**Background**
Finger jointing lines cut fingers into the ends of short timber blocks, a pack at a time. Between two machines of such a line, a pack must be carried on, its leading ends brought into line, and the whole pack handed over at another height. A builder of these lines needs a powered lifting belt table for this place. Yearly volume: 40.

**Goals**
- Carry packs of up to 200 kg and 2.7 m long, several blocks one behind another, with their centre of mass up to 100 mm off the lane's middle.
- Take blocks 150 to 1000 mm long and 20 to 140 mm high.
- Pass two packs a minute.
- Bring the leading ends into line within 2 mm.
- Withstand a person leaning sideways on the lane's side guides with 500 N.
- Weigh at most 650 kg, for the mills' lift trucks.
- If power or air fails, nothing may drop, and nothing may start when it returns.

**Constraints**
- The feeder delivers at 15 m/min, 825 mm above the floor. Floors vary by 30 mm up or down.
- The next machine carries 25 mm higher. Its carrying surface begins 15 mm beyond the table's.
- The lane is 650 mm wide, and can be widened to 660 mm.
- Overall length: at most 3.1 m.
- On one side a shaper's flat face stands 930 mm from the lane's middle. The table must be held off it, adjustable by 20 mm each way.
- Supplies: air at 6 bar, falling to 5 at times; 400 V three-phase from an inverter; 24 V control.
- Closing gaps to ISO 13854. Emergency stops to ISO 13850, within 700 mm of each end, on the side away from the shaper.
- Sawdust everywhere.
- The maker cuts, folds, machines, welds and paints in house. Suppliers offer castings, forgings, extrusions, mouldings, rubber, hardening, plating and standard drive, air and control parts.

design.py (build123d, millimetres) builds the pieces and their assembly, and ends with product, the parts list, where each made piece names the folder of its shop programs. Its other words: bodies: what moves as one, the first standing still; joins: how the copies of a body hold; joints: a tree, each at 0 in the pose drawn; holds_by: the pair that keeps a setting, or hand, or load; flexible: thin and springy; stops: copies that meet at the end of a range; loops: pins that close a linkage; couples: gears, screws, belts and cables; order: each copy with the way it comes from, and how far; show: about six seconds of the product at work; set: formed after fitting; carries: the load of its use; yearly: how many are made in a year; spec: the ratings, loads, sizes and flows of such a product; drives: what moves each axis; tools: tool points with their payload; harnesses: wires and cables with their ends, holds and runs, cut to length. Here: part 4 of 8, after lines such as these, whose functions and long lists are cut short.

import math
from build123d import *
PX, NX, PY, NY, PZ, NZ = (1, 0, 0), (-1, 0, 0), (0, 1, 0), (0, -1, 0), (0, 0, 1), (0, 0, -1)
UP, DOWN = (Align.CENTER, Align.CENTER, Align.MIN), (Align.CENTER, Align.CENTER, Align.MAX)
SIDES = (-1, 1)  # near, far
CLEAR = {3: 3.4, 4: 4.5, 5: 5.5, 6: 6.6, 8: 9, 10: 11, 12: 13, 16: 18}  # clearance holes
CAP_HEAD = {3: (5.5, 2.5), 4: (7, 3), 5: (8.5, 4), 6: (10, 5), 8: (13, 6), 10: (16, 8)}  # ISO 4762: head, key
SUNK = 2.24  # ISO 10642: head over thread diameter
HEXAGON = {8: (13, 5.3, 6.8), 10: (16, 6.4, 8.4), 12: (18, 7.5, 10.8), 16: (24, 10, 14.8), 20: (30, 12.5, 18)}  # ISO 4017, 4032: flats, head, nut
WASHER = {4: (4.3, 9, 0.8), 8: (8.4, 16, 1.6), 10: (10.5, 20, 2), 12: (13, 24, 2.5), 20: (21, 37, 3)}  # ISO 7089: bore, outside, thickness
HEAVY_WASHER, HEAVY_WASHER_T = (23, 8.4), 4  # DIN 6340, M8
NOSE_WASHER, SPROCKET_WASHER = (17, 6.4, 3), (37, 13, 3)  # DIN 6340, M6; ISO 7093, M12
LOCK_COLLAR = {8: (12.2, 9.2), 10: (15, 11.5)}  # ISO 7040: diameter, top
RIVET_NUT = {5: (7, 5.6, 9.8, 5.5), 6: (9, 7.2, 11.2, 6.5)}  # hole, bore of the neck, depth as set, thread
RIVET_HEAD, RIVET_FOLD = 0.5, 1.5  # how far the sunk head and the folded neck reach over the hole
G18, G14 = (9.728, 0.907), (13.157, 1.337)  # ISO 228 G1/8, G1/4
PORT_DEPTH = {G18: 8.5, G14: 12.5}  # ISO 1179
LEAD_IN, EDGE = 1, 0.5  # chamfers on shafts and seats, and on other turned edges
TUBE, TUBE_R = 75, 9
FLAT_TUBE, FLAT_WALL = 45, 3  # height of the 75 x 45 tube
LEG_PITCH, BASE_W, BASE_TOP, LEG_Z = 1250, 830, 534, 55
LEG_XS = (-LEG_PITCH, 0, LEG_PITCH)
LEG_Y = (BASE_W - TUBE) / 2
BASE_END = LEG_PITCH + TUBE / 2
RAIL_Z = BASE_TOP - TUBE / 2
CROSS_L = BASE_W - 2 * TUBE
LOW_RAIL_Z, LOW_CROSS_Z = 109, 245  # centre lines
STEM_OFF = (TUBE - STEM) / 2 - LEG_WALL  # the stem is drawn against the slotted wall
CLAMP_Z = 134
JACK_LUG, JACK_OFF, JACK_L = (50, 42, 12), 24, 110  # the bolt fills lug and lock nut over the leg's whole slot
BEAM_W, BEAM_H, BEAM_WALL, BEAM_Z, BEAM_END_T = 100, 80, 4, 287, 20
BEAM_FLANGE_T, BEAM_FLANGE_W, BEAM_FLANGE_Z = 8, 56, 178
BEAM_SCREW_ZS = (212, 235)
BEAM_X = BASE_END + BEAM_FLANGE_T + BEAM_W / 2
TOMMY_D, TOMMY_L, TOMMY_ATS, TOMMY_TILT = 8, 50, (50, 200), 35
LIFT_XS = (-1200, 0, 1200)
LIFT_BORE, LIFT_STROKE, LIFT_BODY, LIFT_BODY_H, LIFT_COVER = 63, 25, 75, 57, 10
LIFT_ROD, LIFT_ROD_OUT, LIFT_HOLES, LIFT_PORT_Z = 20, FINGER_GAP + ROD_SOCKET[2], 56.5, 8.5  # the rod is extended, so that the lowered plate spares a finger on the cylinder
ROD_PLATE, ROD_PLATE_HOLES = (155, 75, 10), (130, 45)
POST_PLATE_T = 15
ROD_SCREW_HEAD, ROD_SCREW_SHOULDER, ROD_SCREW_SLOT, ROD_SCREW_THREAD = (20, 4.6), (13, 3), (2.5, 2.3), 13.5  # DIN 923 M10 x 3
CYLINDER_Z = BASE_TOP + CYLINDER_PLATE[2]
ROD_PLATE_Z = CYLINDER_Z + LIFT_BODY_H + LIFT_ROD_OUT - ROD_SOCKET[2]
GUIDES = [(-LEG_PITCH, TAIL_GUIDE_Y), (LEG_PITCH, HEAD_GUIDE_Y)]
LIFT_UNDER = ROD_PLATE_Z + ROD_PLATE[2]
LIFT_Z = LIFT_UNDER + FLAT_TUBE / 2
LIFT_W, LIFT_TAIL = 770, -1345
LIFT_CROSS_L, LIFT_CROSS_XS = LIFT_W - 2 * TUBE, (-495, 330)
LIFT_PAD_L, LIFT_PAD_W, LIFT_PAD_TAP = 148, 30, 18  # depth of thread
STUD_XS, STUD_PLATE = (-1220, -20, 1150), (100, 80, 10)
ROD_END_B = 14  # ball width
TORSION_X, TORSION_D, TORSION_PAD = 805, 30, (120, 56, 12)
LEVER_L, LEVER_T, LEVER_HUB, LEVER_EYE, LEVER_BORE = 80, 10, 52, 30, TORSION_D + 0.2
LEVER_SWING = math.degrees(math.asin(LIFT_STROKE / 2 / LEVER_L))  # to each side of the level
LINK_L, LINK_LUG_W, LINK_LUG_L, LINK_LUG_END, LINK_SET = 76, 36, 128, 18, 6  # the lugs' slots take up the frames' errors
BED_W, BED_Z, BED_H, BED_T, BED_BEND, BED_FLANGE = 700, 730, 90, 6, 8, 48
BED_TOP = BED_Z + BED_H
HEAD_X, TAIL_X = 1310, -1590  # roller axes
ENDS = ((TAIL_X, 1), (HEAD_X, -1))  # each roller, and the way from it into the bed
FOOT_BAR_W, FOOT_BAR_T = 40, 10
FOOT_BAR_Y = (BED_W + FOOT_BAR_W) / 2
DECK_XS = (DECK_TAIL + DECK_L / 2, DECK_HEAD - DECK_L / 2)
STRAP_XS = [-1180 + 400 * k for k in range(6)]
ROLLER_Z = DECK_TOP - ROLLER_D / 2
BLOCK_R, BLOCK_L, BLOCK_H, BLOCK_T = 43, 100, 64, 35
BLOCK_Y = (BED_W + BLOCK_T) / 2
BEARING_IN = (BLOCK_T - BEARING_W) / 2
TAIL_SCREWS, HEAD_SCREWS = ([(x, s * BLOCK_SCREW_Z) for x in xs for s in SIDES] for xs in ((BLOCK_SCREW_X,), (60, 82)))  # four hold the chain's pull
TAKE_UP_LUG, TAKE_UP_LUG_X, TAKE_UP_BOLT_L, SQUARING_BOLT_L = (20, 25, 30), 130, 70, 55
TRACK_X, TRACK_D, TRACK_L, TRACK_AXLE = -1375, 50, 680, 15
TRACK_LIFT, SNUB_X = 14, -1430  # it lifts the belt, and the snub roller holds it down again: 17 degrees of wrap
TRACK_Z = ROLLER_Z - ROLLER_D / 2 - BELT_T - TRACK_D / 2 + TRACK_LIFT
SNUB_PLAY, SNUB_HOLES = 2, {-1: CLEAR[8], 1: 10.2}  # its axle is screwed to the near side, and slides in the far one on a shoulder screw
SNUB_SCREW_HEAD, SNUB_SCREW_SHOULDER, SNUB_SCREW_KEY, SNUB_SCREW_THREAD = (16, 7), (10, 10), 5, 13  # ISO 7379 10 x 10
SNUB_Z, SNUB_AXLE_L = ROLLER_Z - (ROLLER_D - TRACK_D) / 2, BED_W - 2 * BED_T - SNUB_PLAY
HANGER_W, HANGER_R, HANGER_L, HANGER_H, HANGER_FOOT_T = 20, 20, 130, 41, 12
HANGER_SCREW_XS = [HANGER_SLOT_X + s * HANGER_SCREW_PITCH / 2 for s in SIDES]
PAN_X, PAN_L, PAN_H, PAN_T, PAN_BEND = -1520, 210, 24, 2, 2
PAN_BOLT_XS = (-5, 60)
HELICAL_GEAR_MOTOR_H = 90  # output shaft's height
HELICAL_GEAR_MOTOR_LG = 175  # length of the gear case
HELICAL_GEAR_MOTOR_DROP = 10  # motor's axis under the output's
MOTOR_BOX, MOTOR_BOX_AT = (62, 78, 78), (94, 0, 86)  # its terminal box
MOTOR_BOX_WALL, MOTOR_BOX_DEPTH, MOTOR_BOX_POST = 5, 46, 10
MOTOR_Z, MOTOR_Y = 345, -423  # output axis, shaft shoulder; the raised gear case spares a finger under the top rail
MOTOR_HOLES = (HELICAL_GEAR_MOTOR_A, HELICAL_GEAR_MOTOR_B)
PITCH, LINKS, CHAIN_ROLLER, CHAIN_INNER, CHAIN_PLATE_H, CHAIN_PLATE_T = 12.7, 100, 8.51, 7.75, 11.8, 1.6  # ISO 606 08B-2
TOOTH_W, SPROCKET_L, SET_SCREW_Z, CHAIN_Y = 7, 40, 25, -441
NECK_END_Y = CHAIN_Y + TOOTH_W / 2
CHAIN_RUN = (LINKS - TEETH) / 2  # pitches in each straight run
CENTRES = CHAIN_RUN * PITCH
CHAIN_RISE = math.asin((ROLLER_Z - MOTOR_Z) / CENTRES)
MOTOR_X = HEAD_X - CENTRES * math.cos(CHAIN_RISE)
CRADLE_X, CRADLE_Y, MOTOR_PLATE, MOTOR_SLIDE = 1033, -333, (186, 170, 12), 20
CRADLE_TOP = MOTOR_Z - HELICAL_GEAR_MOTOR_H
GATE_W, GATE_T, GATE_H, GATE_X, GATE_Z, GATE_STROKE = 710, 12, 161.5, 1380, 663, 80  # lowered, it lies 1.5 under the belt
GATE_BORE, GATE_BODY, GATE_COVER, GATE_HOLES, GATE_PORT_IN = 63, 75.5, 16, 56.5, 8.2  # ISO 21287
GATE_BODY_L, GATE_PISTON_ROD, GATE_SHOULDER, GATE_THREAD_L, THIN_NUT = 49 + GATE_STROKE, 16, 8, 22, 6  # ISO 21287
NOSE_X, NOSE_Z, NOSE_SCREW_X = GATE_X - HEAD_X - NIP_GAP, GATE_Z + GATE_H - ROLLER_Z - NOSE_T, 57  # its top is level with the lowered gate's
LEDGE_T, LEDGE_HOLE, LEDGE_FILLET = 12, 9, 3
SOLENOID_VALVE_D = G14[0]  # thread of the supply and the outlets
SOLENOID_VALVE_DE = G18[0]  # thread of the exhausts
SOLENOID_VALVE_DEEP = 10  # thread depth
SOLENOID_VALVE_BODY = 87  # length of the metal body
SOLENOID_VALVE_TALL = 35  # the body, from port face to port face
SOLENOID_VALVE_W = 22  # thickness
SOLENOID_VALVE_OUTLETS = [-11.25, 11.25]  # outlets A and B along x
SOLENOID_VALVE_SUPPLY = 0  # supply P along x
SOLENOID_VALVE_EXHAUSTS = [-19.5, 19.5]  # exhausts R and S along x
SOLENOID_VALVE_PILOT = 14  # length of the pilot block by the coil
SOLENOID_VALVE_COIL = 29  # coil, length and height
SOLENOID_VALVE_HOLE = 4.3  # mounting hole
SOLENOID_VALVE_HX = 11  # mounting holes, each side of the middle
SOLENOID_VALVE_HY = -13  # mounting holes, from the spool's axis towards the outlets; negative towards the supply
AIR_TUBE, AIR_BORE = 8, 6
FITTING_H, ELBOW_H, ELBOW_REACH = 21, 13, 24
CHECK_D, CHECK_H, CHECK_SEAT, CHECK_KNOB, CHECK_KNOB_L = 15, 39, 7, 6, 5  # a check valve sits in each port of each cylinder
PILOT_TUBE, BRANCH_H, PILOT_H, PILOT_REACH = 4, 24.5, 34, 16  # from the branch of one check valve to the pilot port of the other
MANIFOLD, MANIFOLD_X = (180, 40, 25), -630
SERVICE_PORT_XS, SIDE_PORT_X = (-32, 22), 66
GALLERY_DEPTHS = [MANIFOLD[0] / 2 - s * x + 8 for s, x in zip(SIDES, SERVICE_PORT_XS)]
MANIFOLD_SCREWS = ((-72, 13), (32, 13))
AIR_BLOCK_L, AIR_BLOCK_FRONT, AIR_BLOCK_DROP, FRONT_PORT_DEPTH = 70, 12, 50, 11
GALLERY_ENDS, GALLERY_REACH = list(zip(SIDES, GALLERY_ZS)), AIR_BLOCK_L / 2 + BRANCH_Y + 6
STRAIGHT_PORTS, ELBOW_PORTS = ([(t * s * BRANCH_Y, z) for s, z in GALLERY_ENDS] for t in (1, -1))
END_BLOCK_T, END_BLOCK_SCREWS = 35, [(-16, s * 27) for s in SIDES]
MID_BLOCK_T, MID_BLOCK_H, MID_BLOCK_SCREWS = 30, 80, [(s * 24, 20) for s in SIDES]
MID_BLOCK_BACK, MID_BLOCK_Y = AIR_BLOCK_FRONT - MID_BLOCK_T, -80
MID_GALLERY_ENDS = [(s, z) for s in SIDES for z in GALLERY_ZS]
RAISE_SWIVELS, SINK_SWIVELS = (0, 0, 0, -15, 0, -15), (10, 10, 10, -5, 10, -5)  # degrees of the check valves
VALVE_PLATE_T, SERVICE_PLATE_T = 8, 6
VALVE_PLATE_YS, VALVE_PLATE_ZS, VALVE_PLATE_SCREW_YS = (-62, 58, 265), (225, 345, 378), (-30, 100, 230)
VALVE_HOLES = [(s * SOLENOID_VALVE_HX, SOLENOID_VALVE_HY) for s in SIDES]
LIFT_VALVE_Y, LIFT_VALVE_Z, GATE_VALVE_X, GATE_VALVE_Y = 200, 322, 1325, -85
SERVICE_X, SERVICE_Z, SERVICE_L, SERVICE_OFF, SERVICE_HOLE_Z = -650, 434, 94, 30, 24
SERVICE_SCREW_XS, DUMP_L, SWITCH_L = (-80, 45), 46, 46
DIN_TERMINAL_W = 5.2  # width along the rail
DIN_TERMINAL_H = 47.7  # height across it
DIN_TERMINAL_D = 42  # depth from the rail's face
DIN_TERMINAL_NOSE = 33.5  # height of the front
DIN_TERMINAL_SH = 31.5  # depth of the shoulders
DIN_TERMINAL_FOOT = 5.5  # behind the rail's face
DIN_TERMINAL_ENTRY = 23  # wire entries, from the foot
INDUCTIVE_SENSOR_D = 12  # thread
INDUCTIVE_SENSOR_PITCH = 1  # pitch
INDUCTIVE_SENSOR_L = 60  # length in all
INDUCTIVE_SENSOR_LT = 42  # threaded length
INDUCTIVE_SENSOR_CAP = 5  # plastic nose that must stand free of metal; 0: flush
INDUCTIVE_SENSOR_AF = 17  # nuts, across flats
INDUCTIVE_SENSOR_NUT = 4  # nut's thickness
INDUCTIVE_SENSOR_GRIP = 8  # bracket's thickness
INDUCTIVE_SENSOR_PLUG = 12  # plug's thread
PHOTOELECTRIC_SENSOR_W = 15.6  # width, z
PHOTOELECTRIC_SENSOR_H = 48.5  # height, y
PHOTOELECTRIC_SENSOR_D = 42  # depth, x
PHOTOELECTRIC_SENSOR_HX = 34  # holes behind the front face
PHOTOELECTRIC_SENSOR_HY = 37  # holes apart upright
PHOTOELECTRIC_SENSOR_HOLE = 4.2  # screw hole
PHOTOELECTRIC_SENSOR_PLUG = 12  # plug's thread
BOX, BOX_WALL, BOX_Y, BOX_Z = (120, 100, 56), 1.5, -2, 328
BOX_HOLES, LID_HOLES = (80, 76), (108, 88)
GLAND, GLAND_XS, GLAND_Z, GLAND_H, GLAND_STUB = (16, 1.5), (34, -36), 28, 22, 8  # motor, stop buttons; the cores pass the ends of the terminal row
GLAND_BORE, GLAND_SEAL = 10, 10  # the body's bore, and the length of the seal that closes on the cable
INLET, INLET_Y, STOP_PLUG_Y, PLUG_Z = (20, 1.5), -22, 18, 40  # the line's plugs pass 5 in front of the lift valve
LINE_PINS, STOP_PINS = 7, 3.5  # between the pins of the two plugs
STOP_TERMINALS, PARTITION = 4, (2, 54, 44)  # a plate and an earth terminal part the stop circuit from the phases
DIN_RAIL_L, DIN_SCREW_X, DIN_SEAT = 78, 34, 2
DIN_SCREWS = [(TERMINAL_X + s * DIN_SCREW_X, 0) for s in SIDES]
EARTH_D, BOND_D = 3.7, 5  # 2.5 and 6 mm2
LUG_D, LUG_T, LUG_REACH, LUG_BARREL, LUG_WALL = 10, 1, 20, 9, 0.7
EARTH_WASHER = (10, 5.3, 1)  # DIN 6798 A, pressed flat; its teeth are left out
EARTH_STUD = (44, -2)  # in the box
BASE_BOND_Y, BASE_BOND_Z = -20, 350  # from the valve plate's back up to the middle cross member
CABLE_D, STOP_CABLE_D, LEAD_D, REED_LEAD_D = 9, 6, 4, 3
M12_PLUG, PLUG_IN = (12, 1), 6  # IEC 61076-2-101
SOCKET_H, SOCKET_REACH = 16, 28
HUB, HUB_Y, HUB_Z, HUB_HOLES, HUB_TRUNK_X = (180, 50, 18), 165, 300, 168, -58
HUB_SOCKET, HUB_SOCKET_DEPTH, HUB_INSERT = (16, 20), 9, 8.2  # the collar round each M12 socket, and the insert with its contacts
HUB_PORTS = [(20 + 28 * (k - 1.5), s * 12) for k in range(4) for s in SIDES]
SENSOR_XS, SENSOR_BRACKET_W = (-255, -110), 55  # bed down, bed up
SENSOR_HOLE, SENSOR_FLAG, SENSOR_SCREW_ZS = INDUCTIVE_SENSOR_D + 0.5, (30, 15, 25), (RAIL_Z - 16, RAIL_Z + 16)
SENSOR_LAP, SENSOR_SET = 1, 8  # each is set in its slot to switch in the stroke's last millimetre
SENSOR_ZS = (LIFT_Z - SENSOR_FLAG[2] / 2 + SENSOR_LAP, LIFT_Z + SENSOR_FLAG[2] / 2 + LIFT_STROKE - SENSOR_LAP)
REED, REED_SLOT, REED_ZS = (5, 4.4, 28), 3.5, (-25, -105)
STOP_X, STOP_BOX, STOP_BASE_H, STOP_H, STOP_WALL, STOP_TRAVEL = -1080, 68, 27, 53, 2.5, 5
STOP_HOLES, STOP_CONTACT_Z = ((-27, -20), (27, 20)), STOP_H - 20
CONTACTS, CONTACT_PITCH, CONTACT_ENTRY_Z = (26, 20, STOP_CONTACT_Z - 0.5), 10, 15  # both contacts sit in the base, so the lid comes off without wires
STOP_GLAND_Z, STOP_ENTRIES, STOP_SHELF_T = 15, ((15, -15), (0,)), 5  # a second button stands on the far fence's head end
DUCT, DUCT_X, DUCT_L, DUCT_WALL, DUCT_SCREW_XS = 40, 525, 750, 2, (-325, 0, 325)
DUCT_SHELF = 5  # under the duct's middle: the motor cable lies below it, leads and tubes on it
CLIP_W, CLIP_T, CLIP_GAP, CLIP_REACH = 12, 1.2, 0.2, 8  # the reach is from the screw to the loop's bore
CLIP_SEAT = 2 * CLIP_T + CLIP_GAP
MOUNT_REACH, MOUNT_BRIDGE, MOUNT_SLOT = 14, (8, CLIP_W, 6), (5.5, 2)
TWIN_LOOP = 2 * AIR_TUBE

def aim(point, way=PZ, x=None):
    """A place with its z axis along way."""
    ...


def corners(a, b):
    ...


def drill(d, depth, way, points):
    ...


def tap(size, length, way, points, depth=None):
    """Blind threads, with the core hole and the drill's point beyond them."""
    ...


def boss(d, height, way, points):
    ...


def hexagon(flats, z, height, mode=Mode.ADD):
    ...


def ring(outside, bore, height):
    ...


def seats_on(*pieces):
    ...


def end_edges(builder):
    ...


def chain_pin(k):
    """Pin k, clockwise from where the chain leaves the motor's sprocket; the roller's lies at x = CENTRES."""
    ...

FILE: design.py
def make_gate_cylinder_rod():
    bottom = GATE_COVER - GATE_BODY_L
    with BuildPart() as rod:
        boss(GATE_BORE - 0.1, GATE_BODY_L - 2 * GATE_COVER - GATE_STROKE, PZ, [(0, 0, bottom)])  # piston
        boss(GATE_PISTON_ROD, GATE_SHOULDER - bottom, PZ, [(0, 0, bottom)])
        with Locations((0, -GATE_PISTON_ROD / 2, GATE_SHOULDER), (0, GATE_PISTON_ROD / 2, GATE_SHOULDER)):
            Box(GATE_PISTON_ROD, 3, 7, align=DOWN, mode=Mode.SUBTRACT)  # spanner flats
        boss(12, GATE_THREAD_L, PZ, [(0, 0, GATE_SHOULDER)])
    return rod.part


# ---------------------------------------------------------------- air

def port(size, way, points, reach):
    tap(size, PORT_DEPTH[size], way, points, reach)


def make_manifold():
    """Shop air enters the short gallery and goes up to the service unit; the long one feeds both valves and the pressure switch."""
    l, w, h = MANIFOLD
    with BuildPart() as block:
        Box(l, w, h)
        for s, depth in zip(SIDES, GALLERY_DEPTHS):
            port(G14, (-s, 0, 0), [(s * l / 2, 0, 0)], depth)
            port(G14, (0, -s, 0), [(SIDE_PORT_X, s * w / 2, 0)], w / 2)
        port(G14, PY, [(x, -w / 2, 0) for x in SERVICE_PORT_XS], w / 2)
        with Locations(*MANIFOLD_SCREWS):
            Hole(CLEAR[5] / 2)
    return block.part


def air_block(thickness, height, ends, reach):
    """Two galleries along y, one to raise and one to sink a pair of cylinders."""
    with BuildPart() as block:
        with Locations((AIR_BLOCK_FRONT, 0, -AIR_BLOCK_DROP)):
            Box(thickness, AIR_BLOCK_L, height, align=(Align.MAX, Align.CENTER, Align.MIN))
        for s, z in ends:
            port(G18, (0, -s, 0), [(0, s * AIR_BLOCK_L / 2, z)], reach)
        port(G18, NX, [(AIR_BLOCK_FRONT, y, z) for y, z in STRAIGHT_PORTS + ELBOW_PORTS], FRONT_PORT_DEPTH)
    return block.part


def make_end_air_block():
    with BuildPart() as block:
        add(air_block(END_BLOCK_T, AIR_BLOCK_DROP, GALLERY_ENDS, GALLERY_REACH))
        drill(CLEAR[5], AIR_BLOCK_DROP, NZ, END_BLOCK_SCREWS)
    return block.part


def make_middle_air_block():
    with BuildPart() as block:
        add(air_block(MID_BLOCK_T, MID_BLOCK_H, MID_GALLERY_ENDS, AIR_BLOCK_L / 2))
        port(G18, PX, [(MID_BLOCK_BACK, y, z) for y, z in STRAIGHT_PORTS], -MID_BLOCK_BACK)
        drill(CLEAR[5], MID_BLOCK_T, PX, [(MID_BLOCK_BACK, y, z) for y, z in MID_BLOCK_SCREWS])
    return block.part


def make_valve_plate():
    (near, step, far), (low, middle, top) = VALVE_PLATE_YS, VALVE_PLATE_ZS
    with BuildPart() as plate:
        with BuildSketch():
            with Locations((0, -LOW_CROSS_Z)):
                Polygon((near, low), (far, low), (far, middle), (step, middle), (step, top), (near, top), align=None)
                with Locations(*[(y, LOW_CROSS_Z) for y in VALVE_PLATE_SCREW_YS]):
                    Circle(CLEAR[6] / 2, mode=Mode.SUBTRACT)
                with Locations(*[(LIFT_VALVE_Y + u, LIFT_VALVE_Z + v) for u, v in VALVE_HOLES],
                               *[(BOX_Y + u, BOX_Z + v) for u, v in corners(*BOX_HOLES)],
                               *[(BOX_Y + u, BOX_Z + v) for u, v in DIN_SCREWS],
                               *[(HUB_Y + s * HUB_HOLES / 2, HUB_Z) for s in SIDES]):
                    Circle(4 / 2, mode=Mode.SUBTRACT)
                with Locations((BOX_Y + EARTH_STUD[0], BOX_Z + EARTH_STUD[1]), (BASE_BOND_Y, BASE_BOND_Z), *[(at.position.Y, at.position.Z) for at in seats_on("Valve plate")]):
                    Circle(5 / 2, mode=Mode.SUBTRACT)
        extrude(amount=-VALVE_PLATE_T)
    return plate.part


def make_service_plate():
    rail = RAIL_Z - SERVICE_Z
    with BuildPart() as plate:
        with BuildSketch(Plane.XZ):
            Polygon((-30, -36), (30, -36), (60, rail - 42), (60, rail + 20), (-95, rail + 20), (-95, rail - 42), align=None)
        extrude(amount=-SERVICE_PLATE_T)
        drill(CLEAR[6], SERVICE_PLATE_T, PY, [(x, 0, rail) for x in SERVICE_SCREW_XS])
        drill(5, SERVICE_PLATE_T, PY, [(0, 0, s * SERVICE_HOLE_Z) for s in SIDES])
    return plate.part


def make_service_unit():
    """Filter-regulator and lubricator on a wall bracket; air runs toward +x."""
    with BuildPart() as unit:
        with Locations((0, SERVICE_OFF, 0)):
            Box(SERVICE_L, 40, 28)
        boss(34, 88, NZ, [(s * 27, SERVICE_OFF, 0) for s in SIDES])  # bowls
        boss(29, 68, PZ, [(-27, SERVICE_OFF, 0)])  # knob
        boss(16, 36, PZ, [(27, SERVICE_OFF, 0)])  # drip dome
        boss(38, 24, PY, [(-27, SERVICE_OFF + 19, 0)])  # gauge
        Box(13, 4, 2 * SERVICE_HOLE_Z + 13, align=(Align.CENTER, Align.MIN, Align.CENTER))
        Box(4, SERVICE_OFF, 24, align=(Align.CENTER, Align.MIN, Align.CENTER))
        drill(CLEAR[5], 4, PY, [(0, 0, s * SERVICE_HOLE_Z) for s in SIDES])
        for s in SIDES:
            port(G14, (-s, 0, 0), [(s * SERVICE_L / 2, SERVICE_OFF, 0)], SERVICE_L / 2)
    return unit.part


def make_dump_valve():
    with BuildPart() as valve:
        Cylinder(G14[0] / 2, 7, align=DOWN)
        hexagon(19, 0, DUMP_L)
        boss(28, 22, PZ, [(0, 0, 10)])  # sliding sleeve
        drill(G14[0], PORT_DEPTH[G14], NZ, [(0, 0, DUMP_L)])
        Hole(AIR_BORE / 2)
    return valve.part


def make_solenoid_valve_body():
    with BuildPart() as body:
        with Locations((0, 0, SOLENOID_VALVE_W / 2)):
            Box(SOLENOID_VALVE_BODY, SOLENOID_VALVE_TALL, SOLENOID_VALVE_W)
        fillet(body.edges().filter_by(Axis.X), 1)
        with Locations((-SOLENOID_VALVE_HX, SOLENOID_VALVE_HY), (SOLENOID_VALVE_HX, SOLENOID_VALVE_HY)):
            Cylinder(SOLENOID_VALVE_HOLE / 2, 3 * SOLENOID_VALVE_W, mode=Mode.SUBTRACT)
        with Locations(*[Location((x, SOLENOID_VALVE_TALL / 2, SOLENOID_VALVE_W / 2), (90, 0, 0)) for x in SOLENOID_VALVE_OUTLETS], Location((SOLENOID_VALVE_SUPPLY, -SOLENOID_VALVE_TALL / 2, SOLENOID_VALVE_W / 2), (90, 0, 0))):
            Cylinder(SOLENOID_VALVE_D / 2, 2 * SOLENOID_VALVE_DEEP, mode=Mode.SUBTRACT)
        with Locations(*[Location((x, -SOLENOID_VALVE_TALL / 2, SOLENOID_VALVE_W / 2), (90, 0, 0)) for x in SOLENOID_VALVE_EXHAUSTS]):
            Cylinder(SOLENOID_VALVE_DE / 2, 2 * SOLENOID_VALVE_DEEP, mode=Mode.SUBTRACT)
    return body.part


def make_solenoid_valve_ends():
    with BuildPart() as ends:
        for side in SIDES:
            with Locations((side * (SOLENOID_VALVE_BODY + SOLENOID_VALVE_PILOT) / 2, 0, SOLENOID_VALVE_W / 2)):
                Box(SOLENOID_VALVE_PILOT, SOLENOID_VALVE_TALL - 1, SOLENOID_VALVE_W - 0.6)
        fillet(ends.edges().filter_by(Axis.X), 1)
        for side in SIDES:  # the button that switches the valve by hand
            with Locations(Location((side * (SOLENOID_VALVE_BODY + SOLENOID_VALVE_PILOT) / 2, SOLENOID_VALVE_TALL / 2 - 0.5, SOLENOID_VALVE_W / 2), (90, 0, 0))):
                Cylinder(3.2, 4, mode=Mode.SUBTRACT)
                Cylinder(2.5, 4)
    return ends.part


def make_solenoid_valve_coil():
    with BuildPart() as coil:
        for side in SIDES:
            x, top = side * (SOLENOID_VALVE_BODY / 2 + SOLENOID_VALVE_PILOT), SOLENOID_VALVE_TALL / 2 - 1
            with Locations((x + side * (SOLENOID_VALVE_COIL / 2 + 0.1), top - SOLENOID_VALVE_COIL / 2, SOLENOID_VALVE_W / 2)):
                Box(SOLENOID_VALVE_COIL - 0.2, SOLENOID_VALVE_COIL, SOLENOID_VALVE_W - 0.4)
            with Locations((x + side * (SOLENOID_VALVE_COIL / 2 + 0.5), top + 13, SOLENOID_VALVE_W / 2)):
                Box(SOLENOID_VALVE_COIL - 1, 26, SOLENOID_VALVE_W - 2)  # the plug
            with Locations(Location((x + side * (SOLENOID_VALVE_COIL + 2), top + 15, SOLENOID_VALVE_W / 2), (0, 90, 0))):
                Cylinder(0.36 * SOLENOID_VALVE_W, 12)  # its cable gland
                Cylinder(LEAD_D / 2, 13, mode=Mode.SUBTRACT)  # its seal, closed on the lead
            with Locations(Location((x + side * (SOLENOID_VALVE_COIL + 1.5), top - SOLENOID_VALVE_COIL / 2, SOLENOID_VALVE_W / 2), (0, 90, 0))):
                Cylinder(0.34 * SOLENOID_VALVE_W, 5)  # the nut that holds the coil
            with Locations((x + side * SOLENOID_VALVE_COIL / 2, top + 26, SOLENOID_VALVE_W / 2)):
                with Locations(Rotation(90, 0, 0)):
                    Cylinder(2.5, 3, mode=Mode.SUBTRACT)  # the plug's screw, sunk
        chamfer(coil.edges().filter_by(Axis.Y), 0.8)
    return coil.part


def fitting(thread, flats, height):
    with BuildPart() as body:
        Cylinder(thread[0] / 2, 6, align=DOWN)
        hexagon(flats, 0, 5.5)
        Cylinder(flats / 2 - 0.5, height - 2.5, align=UP)
        Cylinder(AIR_TUBE / 2 + 2, height, align=UP)  # release collar
        Hole(AIR_BORE / 2)
        drill(AIR_TUBE, 16, NZ, [(0, 0, height)])
    return body.part


def make_small_fitting():
    return fitting(G18, 14, FITTING_H)


def make_large_fitting():
    return fitting(G14, 16, FITTING_H)


def elbow(thread, flats, throttle):
    with BuildPart() as body:
        Cylinder(thread[0] / 2, 5.5, align=DOWN)
        hexagon(flats, 0, 5)
        boss(14, 16, PZ, [(0, 0, 5)])
        boss(13, ELBOW_REACH, PX, [(0, 0, ELBOW_H)])
        if throttle:
            boss(8, 10, PZ, [(0, 0, 21)])  # needle's knob
        drill(5, ELBOW_H + 9, PZ, [(0, 0, -5.5)])
        drill(4.5, ELBOW_REACH, PX, [(0, 0, ELBOW_H)])
        drill(AIR_TUBE, 16, NX, [(ELBOW_REACH, 0, ELBOW_H)])
    return body.part


def piloted_check(button):
    """Poppet and meter-out needle lie between the stub's bore and the tube's room. The branch leaves that room, so it is vented with the tube."""
    with BuildPart() as body:
        Cylinder(G18[0] / 2, 5.5, align=DOWN)
        hexagon(13, 0, 5)
        boss(CHECK_D, CHECK_H - 5, NZ, [(0, 0, CHECK_H)])
        boss(13, ELBOW_REACH, PX, [(0, 0, ELBOW_H)])
        boss(9, PILOT_REACH, PX, [(0, 0, BRANCH_H), (0, 0, PILOT_H)])
        with Locations(aim((-CHECK_D / 2, 0, ELBOW_H), NX), button):  # the needle's knob, the bleed button
            Cylinder(CHECK_KNOB / 2, 2 * CHECK_KNOB_L)
        drill(5, CHECK_SEAT + 5.5, NZ, [(0, 0, CHECK_SEAT)])  # the cylinder's side
        drill(AIR_TUBE, 16, NX, [(ELBOW_REACH, 0, ELBOW_H)])
        drill(4.5, ELBOW_REACH + 2, NX, [(ELBOW_REACH, 0, ELBOW_H)])  # the tube's side
        drill(3, BRANCH_H - ELBOW_H + 2, PZ, [(0, 0, ELBOW_H)])
        drill(2.5, PILOT_REACH, PX, [(0, 0, BRANCH_H), (0, 0, PILOT_H)])
        drill(PILOT_TUBE, 11, NX, [(PILOT_REACH, 0, BRANCH_H), (PILOT_REACH, 0, PILOT_H)])
    return body.part


def make_check_valve():
    return piloted_check(Pos(0, 0, CHECK_H))  # its button is pressed from beyond the rod plate's end


def make_gate_check_valve():
    return piloted_check(aim((-CHECK_D / 2, 0, BRANCH_H), NX))  # its end faces the cross member, so its button is on the side


def make_soft_start_valve():
    return elbow(G14, 17, True)  # lets the pressure rise slowly when the air is turned on


def make_pressure_switch():
    with BuildPart() as switch:
        Cylinder(G14[0] / 2, 9, align=DOWN)
        hexagon(19, 0, 10)
        Cylinder(18 / 2, SWITCH_L - 10, align=UP)
        Cylinder(M12_PLUG[0] / 2, SWITCH_L, align=UP)
        drill(3, 15, PZ, [(0, 0, -9)])
    return switch.part


def make_elbow():
    return elbow(G14, 16, False)


def make_small_elbow():
    return elbow(G18, 13, False)


def make_silencer():
    with BuildPart() as silencer:
        Cylinder(G18[0] / 2, 6, align=DOWN)
        hexagon(12, 0, 4)
        with Locations((0, 0, 4)):
            Cone(5.5, 4, 14, align=UP)
        drill(5, 20, PZ, [(0, 0, -6)])
    return silencer.part


# ---------------------------------------------------------------- electrics

def make_terminal_box():
    l, w, h = BOX
    with BuildPart() as box:
        Box(l, w, h - BOX_WALL, align=UP)
        fillet(box.edges().filter_by(Axis.Z), 3)
        with BuildSketch(Plane.XY.offset(BOX_WALL)):
            Rectangle(l - 2 * BOX_WALL, w - 2 * BOX_WALL)
            with Locations(*corners(*LID_HOLES)):
                Rectangle(10, 10, mode=Mode.SUBTRACT)  # corner posts
        extrude(amount=h, mode=Mode.SUBTRACT)
        drill(4, 14, NZ, [(u, v, h - BOX_WALL) for u, v in corners(*LID_HOLES)])
        drill(CLEAR[4], BOX_WALL, PZ, [*corners(*BOX_HOLES), *DIN_SCREWS])
        drill(CLEAR[5], BOX_WALL, PZ, [EARTH_STUD])
        drill(GLAND[0] + 0.2, BOX_WALL, NY, [(x, w / 2, GLAND_Z) for x in GLAND_XS])
        drill(INLET[0] + 0.2, BOX_WALL, NX, [(l / 2, INLET_Y, PLUG_Z)])
        drill(GLAND[0] + 0.2, BOX_WALL, NX, [(l / 2, STOP_PLUG_Y, PLUG_Z)])
    return box.part


def make_terminal_box_lid():
    with BuildPart() as lid:
        Box(*BOX[:2], BOX_WALL, align=DOWN)
        fillet(lid.edges().filter_by(Axis.Z), 3)
        with Locations(*corners(*LID_HOLES)):
            Hole(CLEAR[4] / 2)
    return lid.part


def make_din_rail():
    with BuildPart() as rail:  # EN 60715, 35 x 7.5
        with BuildSketch(Plane.YZ):
            Polygon((0, 0), (13.5, 0), (13.5, 6.5), (17.5, 6.5), (17.5, 7.5), (12.5, 7.5), (12.5, 1), (0, 1), align=None)
            mirror(about=Plane.YZ)
        extrude(amount=DIN_RAIL_L / 2, both=True)
        with Locations((-DIN_SCREW_X, 0), (DIN_SCREW_X, 0)):
            Hole(CLEAR[4] / 2)
    return rail.part


def make_din_terminal_case():
    half, nose, foot = DIN_TERMINAL_H / 2, DIN_TERMINAL_NOSE / 2, DIN_TERMINAL_FOOT
    shoulder, top = foot + DIN_TERMINAL_SH, foot + DIN_TERMINAL_D
    with BuildPart() as terminal:  # hooks behind a rail EN 60715, 35 x 7.5
        with BuildSketch(Plane.YZ):
            Polygon((0, foot), (17.6, foot), (17.6, foot - 1.2), (16, foot - 1.2), (16, 0), (half, 0), (half, shoulder), (nose, shoulder), (nose, top), (0, top), align=None)
            mirror(about=Plane.YZ)
        extrude(amount=DIN_TERMINAL_W / 2, both=True)
        for s in SIDES:
            drill(3.2, 9, (0, -s, 0), [(0, s * half, DIN_TERMINAL_ENTRY)])
            drill(3.5, 10, NZ, [(0, s * 13, top)])  # clamp screws
    return terminal.part


def make_partition_plate():
    half, foot, top = PARTITION[1] / 2, DIN_TERMINAL_FOOT, DIN_TERMINAL_FOOT + PARTITION[2]
    with BuildPart() as plate:
        with BuildSketch(Plane.YZ):
            Polygon((0, foot), (17.6, foot), (17.6, foot - 1.2), (16, foot - 1.2), (16, 0), (half, 0), (half, top), (0, top), align=None)
            mirror(about=Plane.YZ)
        extrude(amount=PARTITION[0] / 2, both=True)
    return plate.part


def make_end_clip():
    with BuildPart() as clip:
        with BuildSketch(Plane.YZ):
            Polygon((0, 5.5), (17.5, 5.5), (17.5, 4.5), (16, 4.5), (16, 0), (22, 0), (22, 11), (0, 11), align=None)
            mirror(about=Plane.YZ)
        extrude(amount=DIN_TERMINAL_W / 2, both=True)
    return clip.part


def cable_gland(cable):
    """As tightened on its cable."""
    with BuildPart() as gland:
        Cylinder(18 / 2, GLAND_H, align=UP)
        fillet(gland.edges().sort_by(Axis.Z)[-1], 3)
        Cylinder(GLAND[0] / 2, GLAND_STUB, align=DOWN)
        hexagon(20, 0, 5)
        hexagon(20, 8, 10)
        Hole(cable / 2)
        drill(GLAND_BORE, GLAND_H + GLAND_STUB, NZ, [(0, 0, GLAND_H - GLAND_SEAL)])
    return gland.part


def make_cable_gland():
    return cable_gland(STOP_CABLE_D)


def make_emc_gland():
    return cable_gland(CABLE_D)


def make_gland_nut():
    return nut(GLAND[0], 21, 5)


def plug_face(d, top, pin, pins):
    """The cup of a round plug, with its pins."""
    drill(d, 12, NZ, [(0, 0, top)])
    boss(pin, 9, PZ, [(at.position.X, at.position.Y, top - 12) for at in pins])


def make_line_connector():
    with BuildPart() as plug:  # the motor cable from the line's cabinet plugs in here
        Cylinder(INLET[0] / 2, GLAND_STUB, align=DOWN)
        hexagon(27, 0, 5)
        Cylinder(23 / 2, 24, align=UP)
        plug_face(19, 24, 2, GridLocations(LINE_PINS, LINE_PINS, 2, 2))
    return plug.part


def make_stop_connector():
    with BuildPart() as plug:  # IEC 61076-2-101, M12; to the line's safety relay
        Cylinder(GLAND[0] / 2, GLAND_STUB, align=DOWN)
        hexagon(19, 0, 4)
        Cylinder(12 / 2, 16, align=UP)
        plug_face(8.2, 16, 1, GridLocations(STOP_PINS, STOP_PINS, 2, 2))
    return plug.part


def lug_mouth(wire):
    return aim((LUG_REACH, 0, wire / 2 + LUG_T), PX)


def ring_lug(wire):
    with BuildPart() as lug:
        Cylinder(LUG_D / 2, LUG_T, align=UP)
        Box(LUG_REACH - 6, wire, LUG_T, align=(Align.MIN, Align.CENTER, Align.MIN))
        boss(wire + 2 * LUG_WALL, LUG_BARREL, NX, [lug_mouth(wire).position])
        drill(wire, LUG_BARREL - 1, NX, [lug_mouth(wire).position])
        Hole(5.3 / 2)
    return lug.part


def make_earth_lug():
    return ring_lug(BOND_D)


def make_small_earth_lug():
    return ring_lug(EARTH_D)


def make_earth_washer():
    return ring(*EARTH_WASHER)


def loop_clip(d):
    reach = CLIP_REACH + d / 2
    with BuildPart() as clip:
        with BuildSketch(Plane.XZ):
            with Locations((-CLIP_W / 2, 0)):
                Rectangle(reach + CLIP_W / 2, CLIP_SEAT, align=Align.MIN)
            with Locations((reach, d / 2 + CLIP_T)):
                Circle(d / 2 + CLIP_T)
                Circle(d / 2, mode=Mode.SUBTRACT)
            with Locations((-CLIP_W / 2, CLIP_T)):
                Rectangle(reach + CLIP_W / 2, CLIP_GAP, align=Align.MIN, mode=Mode.SUBTRACT)  # between the two legs
        extrude(amount=CLIP_W / 2, both=True)
        Hole(CLEAR[5] / 2)
    return clip.part


def make_twin_clip():
    return loop_clip(TWIN_LOOP)


def make_large_clip():
    return loop_clip(CABLE_D)


def make_small_clip():
    return loop_clip(AIR_TUBE)


def make_stop_clip():
    return loop_clip(STOP_CABLE_D)


def make_tie_mount():
    with BuildPart() as mount:
        with Locations((-CLIP_W / 2, 0)):
            Box(MOUNT_REACH + CLIP_W / 2, CLIP_W, CLIP_SEAT, align=(Align.MIN, Align.CENTER, Align.MIN))
        with Locations((MOUNT_REACH, 0)):
            Box(*MOUNT_BRIDGE, align=UP)
        with Locations((MOUNT_REACH, 0, CLIP_SEAT)):
            Box(MOUNT_BRIDGE[0], *MOUNT_SLOT, align=UP, mode=Mode.SUBTRACT)
        Hole(CLEAR[5] / 2)
    return mount.part


def make_angled_socket():
    with BuildPart() as socket:
        boss(15, 2 * PLUG_IN, PZ, [(0, 0, -PLUG_IN)])  # coupling nut
        Cylinder(13 / 2, SOCKET_H + 7, align=UP)
        fillet(socket.edges().sort_by(Axis.Z)[-1], 2)
        boss(9, SOCKET_REACH, PX, [(0, 0, SOCKET_H)])
        drill(M12_PLUG[0], PLUG_IN, NZ, [(0, 0, 0)])
    return socket.part


def make_straight_socket():
    with BuildPart() as socket:
        Cone(13 / 2, 9 / 2, SOCKET_REACH, align=UP)
        boss(14.5, 2 * PLUG_IN, PZ, [(0, 0, -PLUG_IN)])  # coupling nut
        drill(M12_PLUG[0], PLUG_IN, NZ, [(0, 0, 0)])
    return socket.part


def make_connector_nut():
    return nut(INLET[0], 24, 4)


def make_sensor_hub():
    pins = [*PolarLocations(7, 12), *PolarLocations(3.5, 6), Pos(0, 0)]
    with BuildPart() as hub:
        Box(*HUB, align=UP)
        fillet(hub.edges().filter_by(Axis.Z), 6)
        boss(*HUB_SOCKET, PZ, HUB_PORTS)
        drill(M12_PLUG[0], HUB_SOCKET_DEPTH, NZ, [(u, v, HUB_SOCKET[1]) for u, v in HUB_PORTS])  # IEC 61076-2-101, M12, A-coded
        boss(HUB_INSERT, HUB_SOCKET[1], PZ, HUB_PORTS)  # its contacts and key are left out
        with Locations((HUB_TRUNK_X, 0, HUB[2])):  # M23; 24 V and the signals of the line's controller
            Cylinder(23 / 2, 22, align=UP)
            plug_face(19, 22, 1, pins)
        with Locations((-HUB_HOLES / 2, 0), (HUB_HOLES / 2, 0)):
            Hole(CLEAR[4] / 2)
    return hub.part


def make_sensor_bracket():
    with BuildPart() as bracket:
        with BuildSketch(Plane.XZ):
            with Locations((0, -28)):
                RectangleRounded(SENSOR_BRACKET_W, SENSOR_ZS[1] - RAIL_Z + 47, 4, align=(Align.CENTER, Align.MIN))
            with Locations(*[(0, z - RAIL_Z) for z in SENSOR_SCREW_ZS]):
                Circle(CLEAR[6] / 2, mode=Mode.SUBTRACT)
            with Locations(*[(0, z - RAIL_Z) for z in SENSOR_ZS]):
                SlotCenterToCenter(SENSOR_SET, SENSOR_HOLE, rotation=90, mode=Mode.SUBTRACT)  # sensor M12
        extrude(amount=-INDUCTIVE_SENSOR_GRIP)
    return bracket.part


def make_sensor_flag():
    with BuildPart() as flag:
        Box(*SENSOR_FLAG, align=(Align.CENTER, Align.MIN, Align.CENTER))
    return flag.part


def make_inductive_sensor_barrel():
    with BuildPart() as barrel:
        Cylinder(INDUCTIVE_SENSOR_D / 2 - 0.7 * INDUCTIVE_SENSOR_PITCH, INDUCTIVE_SENSOR_L - 9, align=(Align.CENTER, Align.CENTER, Align.MAX))
        with Locations((0, 0, -INDUCTIVE_SENSOR_CAP)):
            Cylinder(INDUCTIVE_SENSOR_D / 2, INDUCTIVE_SENSOR_LT - INDUCTIVE_SENSOR_CAP, align=(Align.CENTER, Align.CENTER, Align.MAX))
        with Locations((0, 0, -INDUCTIVE_SENSOR_L)):
            Cylinder(INDUCTIVE_SENSOR_PLUG / 2, 10, align=(Align.CENTER, Align.CENTER, Align.MIN))
            Cylinder(INDUCTIVE_SENSOR_PLUG / 2 - 1.2, 6, align=(Align.CENTER, Align.CENTER, Align.MIN), mode=Mode.SUBTRACT)  # the plug's mouth
    return barrel.part


def make_sensor_nut():
    return nut(INDUCTIVE_SENSOR_D, INDUCTIVE_SENSOR_AF, INDUCTIVE_SENSOR_NUT)


def make_photoelectric_sensor_housing():
    with BuildPart() as housing:
        Box(PHOTOELECTRIC_SENSOR_D, PHOTOELECTRIC_SENSOR_H, PHOTOELECTRIC_SENSOR_W, align=(Align.MAX, Align.CENTER, Align.MIN))
        fillet(housing.edges().filter_by(Axis.Z), 0.8)
        with Locations((0, 0, PHOTOELECTRIC_SENSOR_W / 2)):
            Box(2, PHOTOELECTRIC_SENSOR_H * 0.6, PHOTOELECTRIC_SENSOR_W * 0.75, mode=Mode.SUBTRACT)
        with Locations((-PHOTOELECTRIC_SENSOR_HX, PHOTOELECTRIC_SENSOR_HY / 2, 0), (-PHOTOELECTRIC_SENSOR_HX, -PHOTOELECTRIC_SENSOR_HY / 2, 0)):
            Cylinder(PHOTOELECTRIC_SENSOR_HOLE / 2, 3 * PHOTOELECTRIC_SENSOR_W, mode=Mode.SUBTRACT)
        with Locations(Location((-PHOTOELECTRIC_SENSOR_D * 0.3, -PHOTOELECTRIC_SENSOR_H / 2, PHOTOELECTRIC_SENSOR_W / 2), (90, 0, 0))):
            Cylinder(PHOTOELECTRIC_SENSOR_PLUG / 2, 11, align=(Align.CENTER, Align.CENTER, Align.MIN))
    return housing.part


def make_photoelectric_sensor_lens():
    with BuildPart() as lens:
        with Locations((-0.55, 0, PHOTOELECTRIC_SENSOR_W / 2)):
            Box(0.9, PHOTOELECTRIC_SENSOR_H * 0.6 - 0.1, PHOTOELECTRIC_SENSOR_W * 0.75 - 0.1)
    return lens.part


def make_reed_switch():
    with BuildPart() as switch:
        Box(*REED, align=(Align.CENTER, Align.MIN, Align.CENTER))
    return switch.part


def stop_base(entries):
    with BuildPart() as base:
        Box(STOP_BOX, STOP_BOX, STOP_BASE_H, align=UP)
        fillet(base.edges().filter_by(Axis.Z), 5)
        offset(amount=-STOP_WALL, openings=base.faces().sort_by(Axis.Z)[-1])
        with Locations(*STOP_HOLES):
            Hole(CLEAR[4] / 2)
        drill(GLAND[0] + 0.2, STOP_WALL, NY, [(x, STOP_BOX / 2, STOP_GLAND_Z) for x in entries])
        Box(*CONTACTS, align=UP)
        for s in SIDES:
            drill(3, 6, (-s, 0, 0), [(s * CONTACTS[0] / 2, t * CONTACT_PITCH / 2, CONTACT_ENTRY_Z) for t in SIDES])
        drill(5, 12, NZ, [(u, v, CONTACTS[2]) for u, v in corners(CONTACTS[0] - 8, CONTACT_PITCH)])  # clamp screws
    return base.part


def make_stop_base():
    return stop_base(STOP_ENTRIES[0])


def make_head_stop_base():
    return stop_base(STOP_ENTRIES[1])


def make_stop_lid():
    with BuildPart() as lid:
        with Locations((0, 0, STOP_BASE_H)):
            Box(STOP_BOX, STOP_BOX, STOP_H - STOP_BASE_H, align=UP)
        fillet(lid.edges().filter_by(Axis.Z), 5)
        offset(amount=-STOP_WALL, openings=lid.faces().sort_by(Axis.Z)[0])
        boss(29.5, 31, PZ, [(0, 0, STOP_CONTACT_Z)])  # collar and actuator
        drill(18.2, 10 + STOP_TRAVEL, NZ, [(0, 0, STOP_H + 11)])
        drill(22.2, 2 + STOP_TRAVEL, NZ, [(0, 0, STOP_H + 3)])
    return lid.part


def make_stop_button():
    with BuildPart() as button:
        boss(40, 19, PZ, [(0, 0, STOP_H + 20)])
        fillet(button.edges().sort_by(Axis.Z)[-1], 9)
        boss(18, 20, PZ, [(0, 0, STOP_H + 1)])
        boss(22, 2, PZ, [(0, 0, STOP_H + 1)])
    return button.part


def make_cable_duct():
    with BuildPart() as duct:
        Box(DUCT_L, DUCT, DUCT - DUCT_WALL, align=UP)
        with Locations((0, 0, DUCT_WALL)):
            Box(DUCT_L, DUCT - 2 * DUCT_WALL, DUCT, align=UP, mode=Mode.SUBTRACT)
        with Locations((0, DUCT_SHELF + DUCT_WALL / 2)):
            Box(DUCT_L, DUCT_WALL, DUCT - 2 * DUCT_WALL, align=UP)
        with Locations(*[(x, 0) for x in DUCT_SCREW_XS]):
            Hole(CLEAR[6] / 2)
    return duct.part


def make_cable_duct_lid():
    with BuildPart() as lid:
        Box(DUCT_L, DUCT, DUCT_WALL, align=DOWN)
    return lid.part


# ---------------------------------------------------------------- fasteners

def nut(m, flats, height, collar=None):
    with BuildPart() as part:
        hexagon(flats, 0, height)
        if collar:
            boss(*collar, PZ, [(0, 0, 0)])
        Hole(m / 2)
    return part.part


def make_heavy_washer():
    return ring(*HEAVY_WASHER, HEAVY_WASHER_T)


def make_nose_washer():
    return ring(*NOSE_WASHER)


def make_sprocket_washer():
    return ring(*SPROCKET_WASHER)

def rivet_nut(m):
    """As set in the flat tube's wall."""
    hole, neck, depth, threaded = RIVET_NUT[m]
    with BuildPart() as part:
        Cylinder(hole / 2, depth, align=DOWN)
        Cone(hole / 2, hole / 2 + RIVET_HEAD, RIVET_HEAD, align=DOWN)
        boss(hole + 2 * RIVET_FOLD, hole - neck, NZ, [(0, 0, -FLAT_WALL)])
        Hole(m / 2)
        drill(neck, depth - threaded, NZ, [(0, 0, 0)])
    return part.part


def make_rivet_nut():
    return rivet_nut(6)


def make_small_rivet_nut():
    return rivet_nut(5)


def shoulder_screw(m, threaded, shoulder, head):
    """The shoulder's seat lies on z = 0."""
    with BuildPart() as screw:
        Cylinder(m / 2, threaded, align=DOWN)
        boss(*shoulder, PZ, [(0, 0, 0)])
        boss(*head, PZ, [(0, 0, shoulder[1])])
        chamfer(end_edges(screw), EDGE)
    return screw.part


def make_rod_screw():
    with BuildPart() as screw:
        add(shoulder_screw(10, ROD_SCREW_THREAD, ROD_SCREW_SHOULDER, ROD_SCREW_HEAD))
        with Locations((0, 0, ROD_SCREW_SHOULDER[1] + ROD_SCREW_HEAD[1])):
            Box(ROD_SCREW_HEAD[0], *ROD_SCREW_SLOT, align=DOWN, mode=Mode.SUBTRACT)
    return screw.part


def make_snub_shoulder_screw():
    with BuildPart() as screw:
        add(shoulder_screw(8, SNUB_SCREW_THREAD, SNUB_SCREW_SHOULDER, SNUB_SCREW_HEAD))
        hexagon(SNUB_SCREW_KEY, SNUB_SCREW_SHOULDER[1] + SNUB_SCREW_HEAD[1], -4, Mode.SUBTRACT)
    return screw.part


def make_fastener(name):
    """A screw, nut or washer by its standard's name, such as ISO4762 M6x16."""
    standard, size = name.split()[:2]
    m, _, length = size[1:].partition("x")
    m, length = int(m), float(length or 0)
    if standard == "ISO7089":
        return ring(WASHER[m][1], WASHER[m][0], WASHER[m][2])
    if standard in ("ISO4032", "ISO4035"):
        return nut(m, HEXAGON[m][0], HEXAGON[m][2] if standard == "ISO4032" else m / 2)
    if standard == "ISO7040":
        return nut(m, HEXAGON[m][0], HEXAGON[m][2], LOCK_COLLAR[m])
    with BuildPart() as screw:
        Cylinder(m / 2, length, align=DOWN)
        chamfer(screw.edges().sort_by(Axis.Z)[0], min(0.6, 0.12 * m))
        if standard == "ISO4017":
            hexagon(HEXAGON[m][0], 0, HEXAGON[m][1])
        elif standard == "ISO4762":
            Cylinder(CAP_HEAD[m][0] / 2, m, align=UP)
            chamfer(screw.edges().sort_by(Axis.Z)[-1], 0.1 * m)
            hexagon(CAP_HEAD[m][1], m, -0.55 * m, Mode.SUBTRACT)
        elif standard == "ISO10642":
            Cone(m / 2, SUNK * m / 2, (SUNK - 1) * m / 2, align=DOWN)
            hexagon(0.6 * m, 0, -0.4 * m, Mode.SUBTRACT)
        else:
            hexagon(m / 2, 0, -m / 2, Mode.SUBTRACT)
    return screw.part


# ---------------------------------------------------------------- where the units sit

def sided(x, y, z, side):
    """A place on the near side, or the same turned half round on the far side."""
    return Pos(x, side * y, z) * Rot(0, 0, 90 + 90 * side)


def raised(places, height):
    return [at * Pos(0, 0, height) for at in places]


def spread(places, pattern, height=0):
    return [at * Pos(u, v, height) for at in places for u, v in pattern]


def on_washers(places, m):
    return raised(places, WASHER[m][2])


def across(angle, side=1):
    """Toward one side of the machine, and so many degrees up."""
    return Vector(0, side, 0).rotate(Axis.X, side * angle)


FLIP = Rot(180, 0, 0)
LEGS = [sided(x, LEG_Y, 0, s) for x in LEG_XS for s in SIDES]
FEET = [leg * Pos(0, -STEM_OFF, 0) for leg in LEGS]
CLAMPS = [leg * aim((0, -TUBE / 2, CLAMP_Z), NY) for leg in LEGS]
JACKS = [leg * Pos(0, TUBE / 2 + JACK_OFF, 0) for leg in LEGS]
LOW_RAILS = [Pos(t * LEG_PITCH / 2, -s * LEG_Y, LOW_RAIL_Z) for t in SIDES for s in SIDES]
BEAM_SEATS = [aim((BASE_END + BEAM_FLANGE_T, s * LEG_Y, z), PX) for s in SIDES for z in BEAM_SCREW_ZS]
SPACING_AT = aim((BEAM_X, -BASE_W / 2, BEAM_Z), NY, PZ) * Rot(0, 0, TOMMY_TILT)

LIFTS = [(x, s, 1 if x < 0 else -1) for x in LIFT_XS for s in SIDES]  # place, side, the way that the ports face
CYLINDERS = [aim((x, s * LEG_Y, CYLINDER_Z), PZ, (way, 0, 0)) for x, s, way in LIFTS]
RAISE_CHECKS, SINK_CHECKS = ([aim((x + way * LIFT_BODY / 2, s * LEG_Y, CYLINDER_Z + z), (way, 0, 0), across(-angle, -s)) for (x, s, way), angle in zip(LIFTS, swivels)]
                             for z, swivels in ((LIFT_PORT_Z, RAISE_SWIVELS), (LIFT_BODY_H - LIFT_PORT_Z, SINK_SWIVELS)))
HOUSINGS = [Pos(x, y, BASE_TOP) * Rot(0, 0, 90) for x, y in GUIDES]
ROD_PLATES, POST_PLATES = raised(CYLINDERS, ROD_PLATE_Z - CYLINDER_Z), raised(HOUSINGS, LIFT_UNDER - POST_PLATE_T - BASE_TOP)
ROD_PLATE_SEATS, POST_PLATE_SEATS = ([at * FLIP for at in spread(plates, corners(*ROD_PLATE_HOLES))] for plates in (ROD_PLATES, POST_PLATES))
LIFT_RIVETS = [at for at in raised(ROD_PLATE_SEATS, -ROD_PLATE[2]) + raised(POST_PLATE_SEATS, -POST_PLATE_T) if abs(at.position.Y) < LIFT_W / 2]  # the outer screws go into the pads
LIFT_PADS = [Pos(x, -s * (LIFT_W + LIFT_PAD_W) / 2, LIFT_Z) for x in LIFT_XS for s in SIDES]
STUDS = [Pos(x, s * FOOT_BAR_Y, 0) for x in STUD_XS for s in SIDES]
STUD_SEATS = raised(STUDS, BED_Z + FOOT_BAR_T)
STRAP_SEATS = [Pos(x, s * FOOT_BAR_Y, BED_Z + FOOT_BAR_T) for x in STRAP_XS for s in SIDES]

TORSION_AT = aim((TORSION_X, 0, RAIL_Z), PY, PX) * Rot(0, 0, LEVER_SWING)
FLANGES = [aim((TORSION_X, s * (CROSS_L / 2 - TORSION_PAD[2]), RAIL_Z), (0, -s, 0), (-s, 0, 0)) for s in SIDES]
LINK_OFF = (ROD_END_B + LEVER_T) / 2 + WASHER[10][2]  # from a link to its lug, and to its lever
LINK_Y = (LIFT_CROSS_L - LEVER_T) / 2 - LINK_OFF
LINK_FEET = [Pos((TORSION_AT * Pos(LEVER_L, 0, s * LINK_Y)).position) for s in SIDES]
LINK_HEADS = raised(LINK_FEET, LINK_L)
LINK_PINS = [aim(at.position, (0, way * s, 0)) for ends, way in ((LINK_FEET, -1), (LINK_HEADS, 1)) for at, s in zip(ends, SIDES)]
LINK_SEATS = raised(LINK_PINS, LINK_OFF + LEVER_T / 2)

DECKS = [aim((x, 0, BED_TOP), PZ, way) for x, way in zip(DECK_XS, (PX, NX))]
BLOCKS = [aim((x, s * BED_W / 2, ROLLER_Z), (0, s, 0), (way, 0, 0)) for x, way in ENDS for s in SIDES]
BEARINGS = raised(BLOCKS, BEARING_IN)
BLOCK_SEATS = spread(BLOCKS[:2], TAIL_SCREWS, BLOCK_T) + spread(BLOCKS[2:], HEAD_SCREWS, BLOCK_T)
TAKE_UPS = [block * aim((0, 0, TAKE_UP_LUG[1] / 2), PX) for block in BLOCKS]
NOSE_SEATS = [aim((HEAD_X + NOSE_SCREW_X, s * BLOCK_Y, ROLLER_Z + NOSE_Z - LEDGE_T), NZ) for s in SIDES]
TRACK_AT, SNUB_AT = aim((TRACK_X, 0, TRACK_Z), PY), aim((SNUB_X, -SNUB_PLAY / 2, SNUB_Z), PY)
HANGER_SEATS = [aim((TRACK_X + x, s * FOOT_BAR_Y, BED_Z - HANGER_FOOT_T), NZ) for x in HANGER_SCREW_XS for s in SIDES]
PAN_SEATS = [aim((PAN_X + x, s * FOOT_BAR_Y, BED_Z), NZ) for x in PAN_BOLT_XS for s in SIDES]
MOTOR_AT = aim((MOTOR_X, MOTOR_Y, CRADLE_TOP), PZ, NY)
MOTOR_FLANGE = MOTOR_AT * aim((-HELICAL_GEAR_MOTOR_LG, 0, HELICAL_GEAR_MOTOR_H - HELICAL_GEAR_MOTOR_DROP), NX, PZ)
MOTOR_GLAND = MOTOR_FLANGE * Pos(MOTOR_BOX_AT) * aim((0, MOTOR_BOX[1] / 2, 0), PY)
MOTOR_LID_AT = MOTOR_FLANGE * Pos(MOTOR_BOX_AT) * aim((MOTOR_BOX[0] / 2, 0, 0), PX, PY)
BOARD_AT = MOTOR_LID_AT * Pos(0, 0, -MOTOR_BOX_DEPTH)
MOTOR_FEET = spread([Pos(MOTOR_X, CRADLE_Y, CRADLE_TOP)], corners(*MOTOR_HOLES))
MOTOR_SEATS = [at * FLIP for at in raised(MOTOR_FEET, -MOTOR_PLATE[2])]
CHAIN_AT = aim((MOTOR_X, CHAIN_Y, MOTOR_Z), PY, (math.cos(CHAIN_RISE), 0, math.sin(CHAIN_RISE)))
MOTOR_SPROCKET = CHAIN_AT * aim((0, 0, 0), PZ, chain_pin(LINKS - 1))
ROLLER_SPROCKET = CHAIN_AT * aim((CENTRES, 0, 0), PZ, chain_pin(math.ceil(CHAIN_RUN)) - Vector(CENTRES, 0))
DRIVE_AT, TAIL_AT = ROLLER_SPROCKET * Pos(0, 0, -CHAIN_Y), aim((TAIL_X, 0, ROLLER_Z), PY)
SPROCKET_END = DRIVE_AT * Pos(0, 0, NECK_END_Y - SPROCKET_L) * FLIP
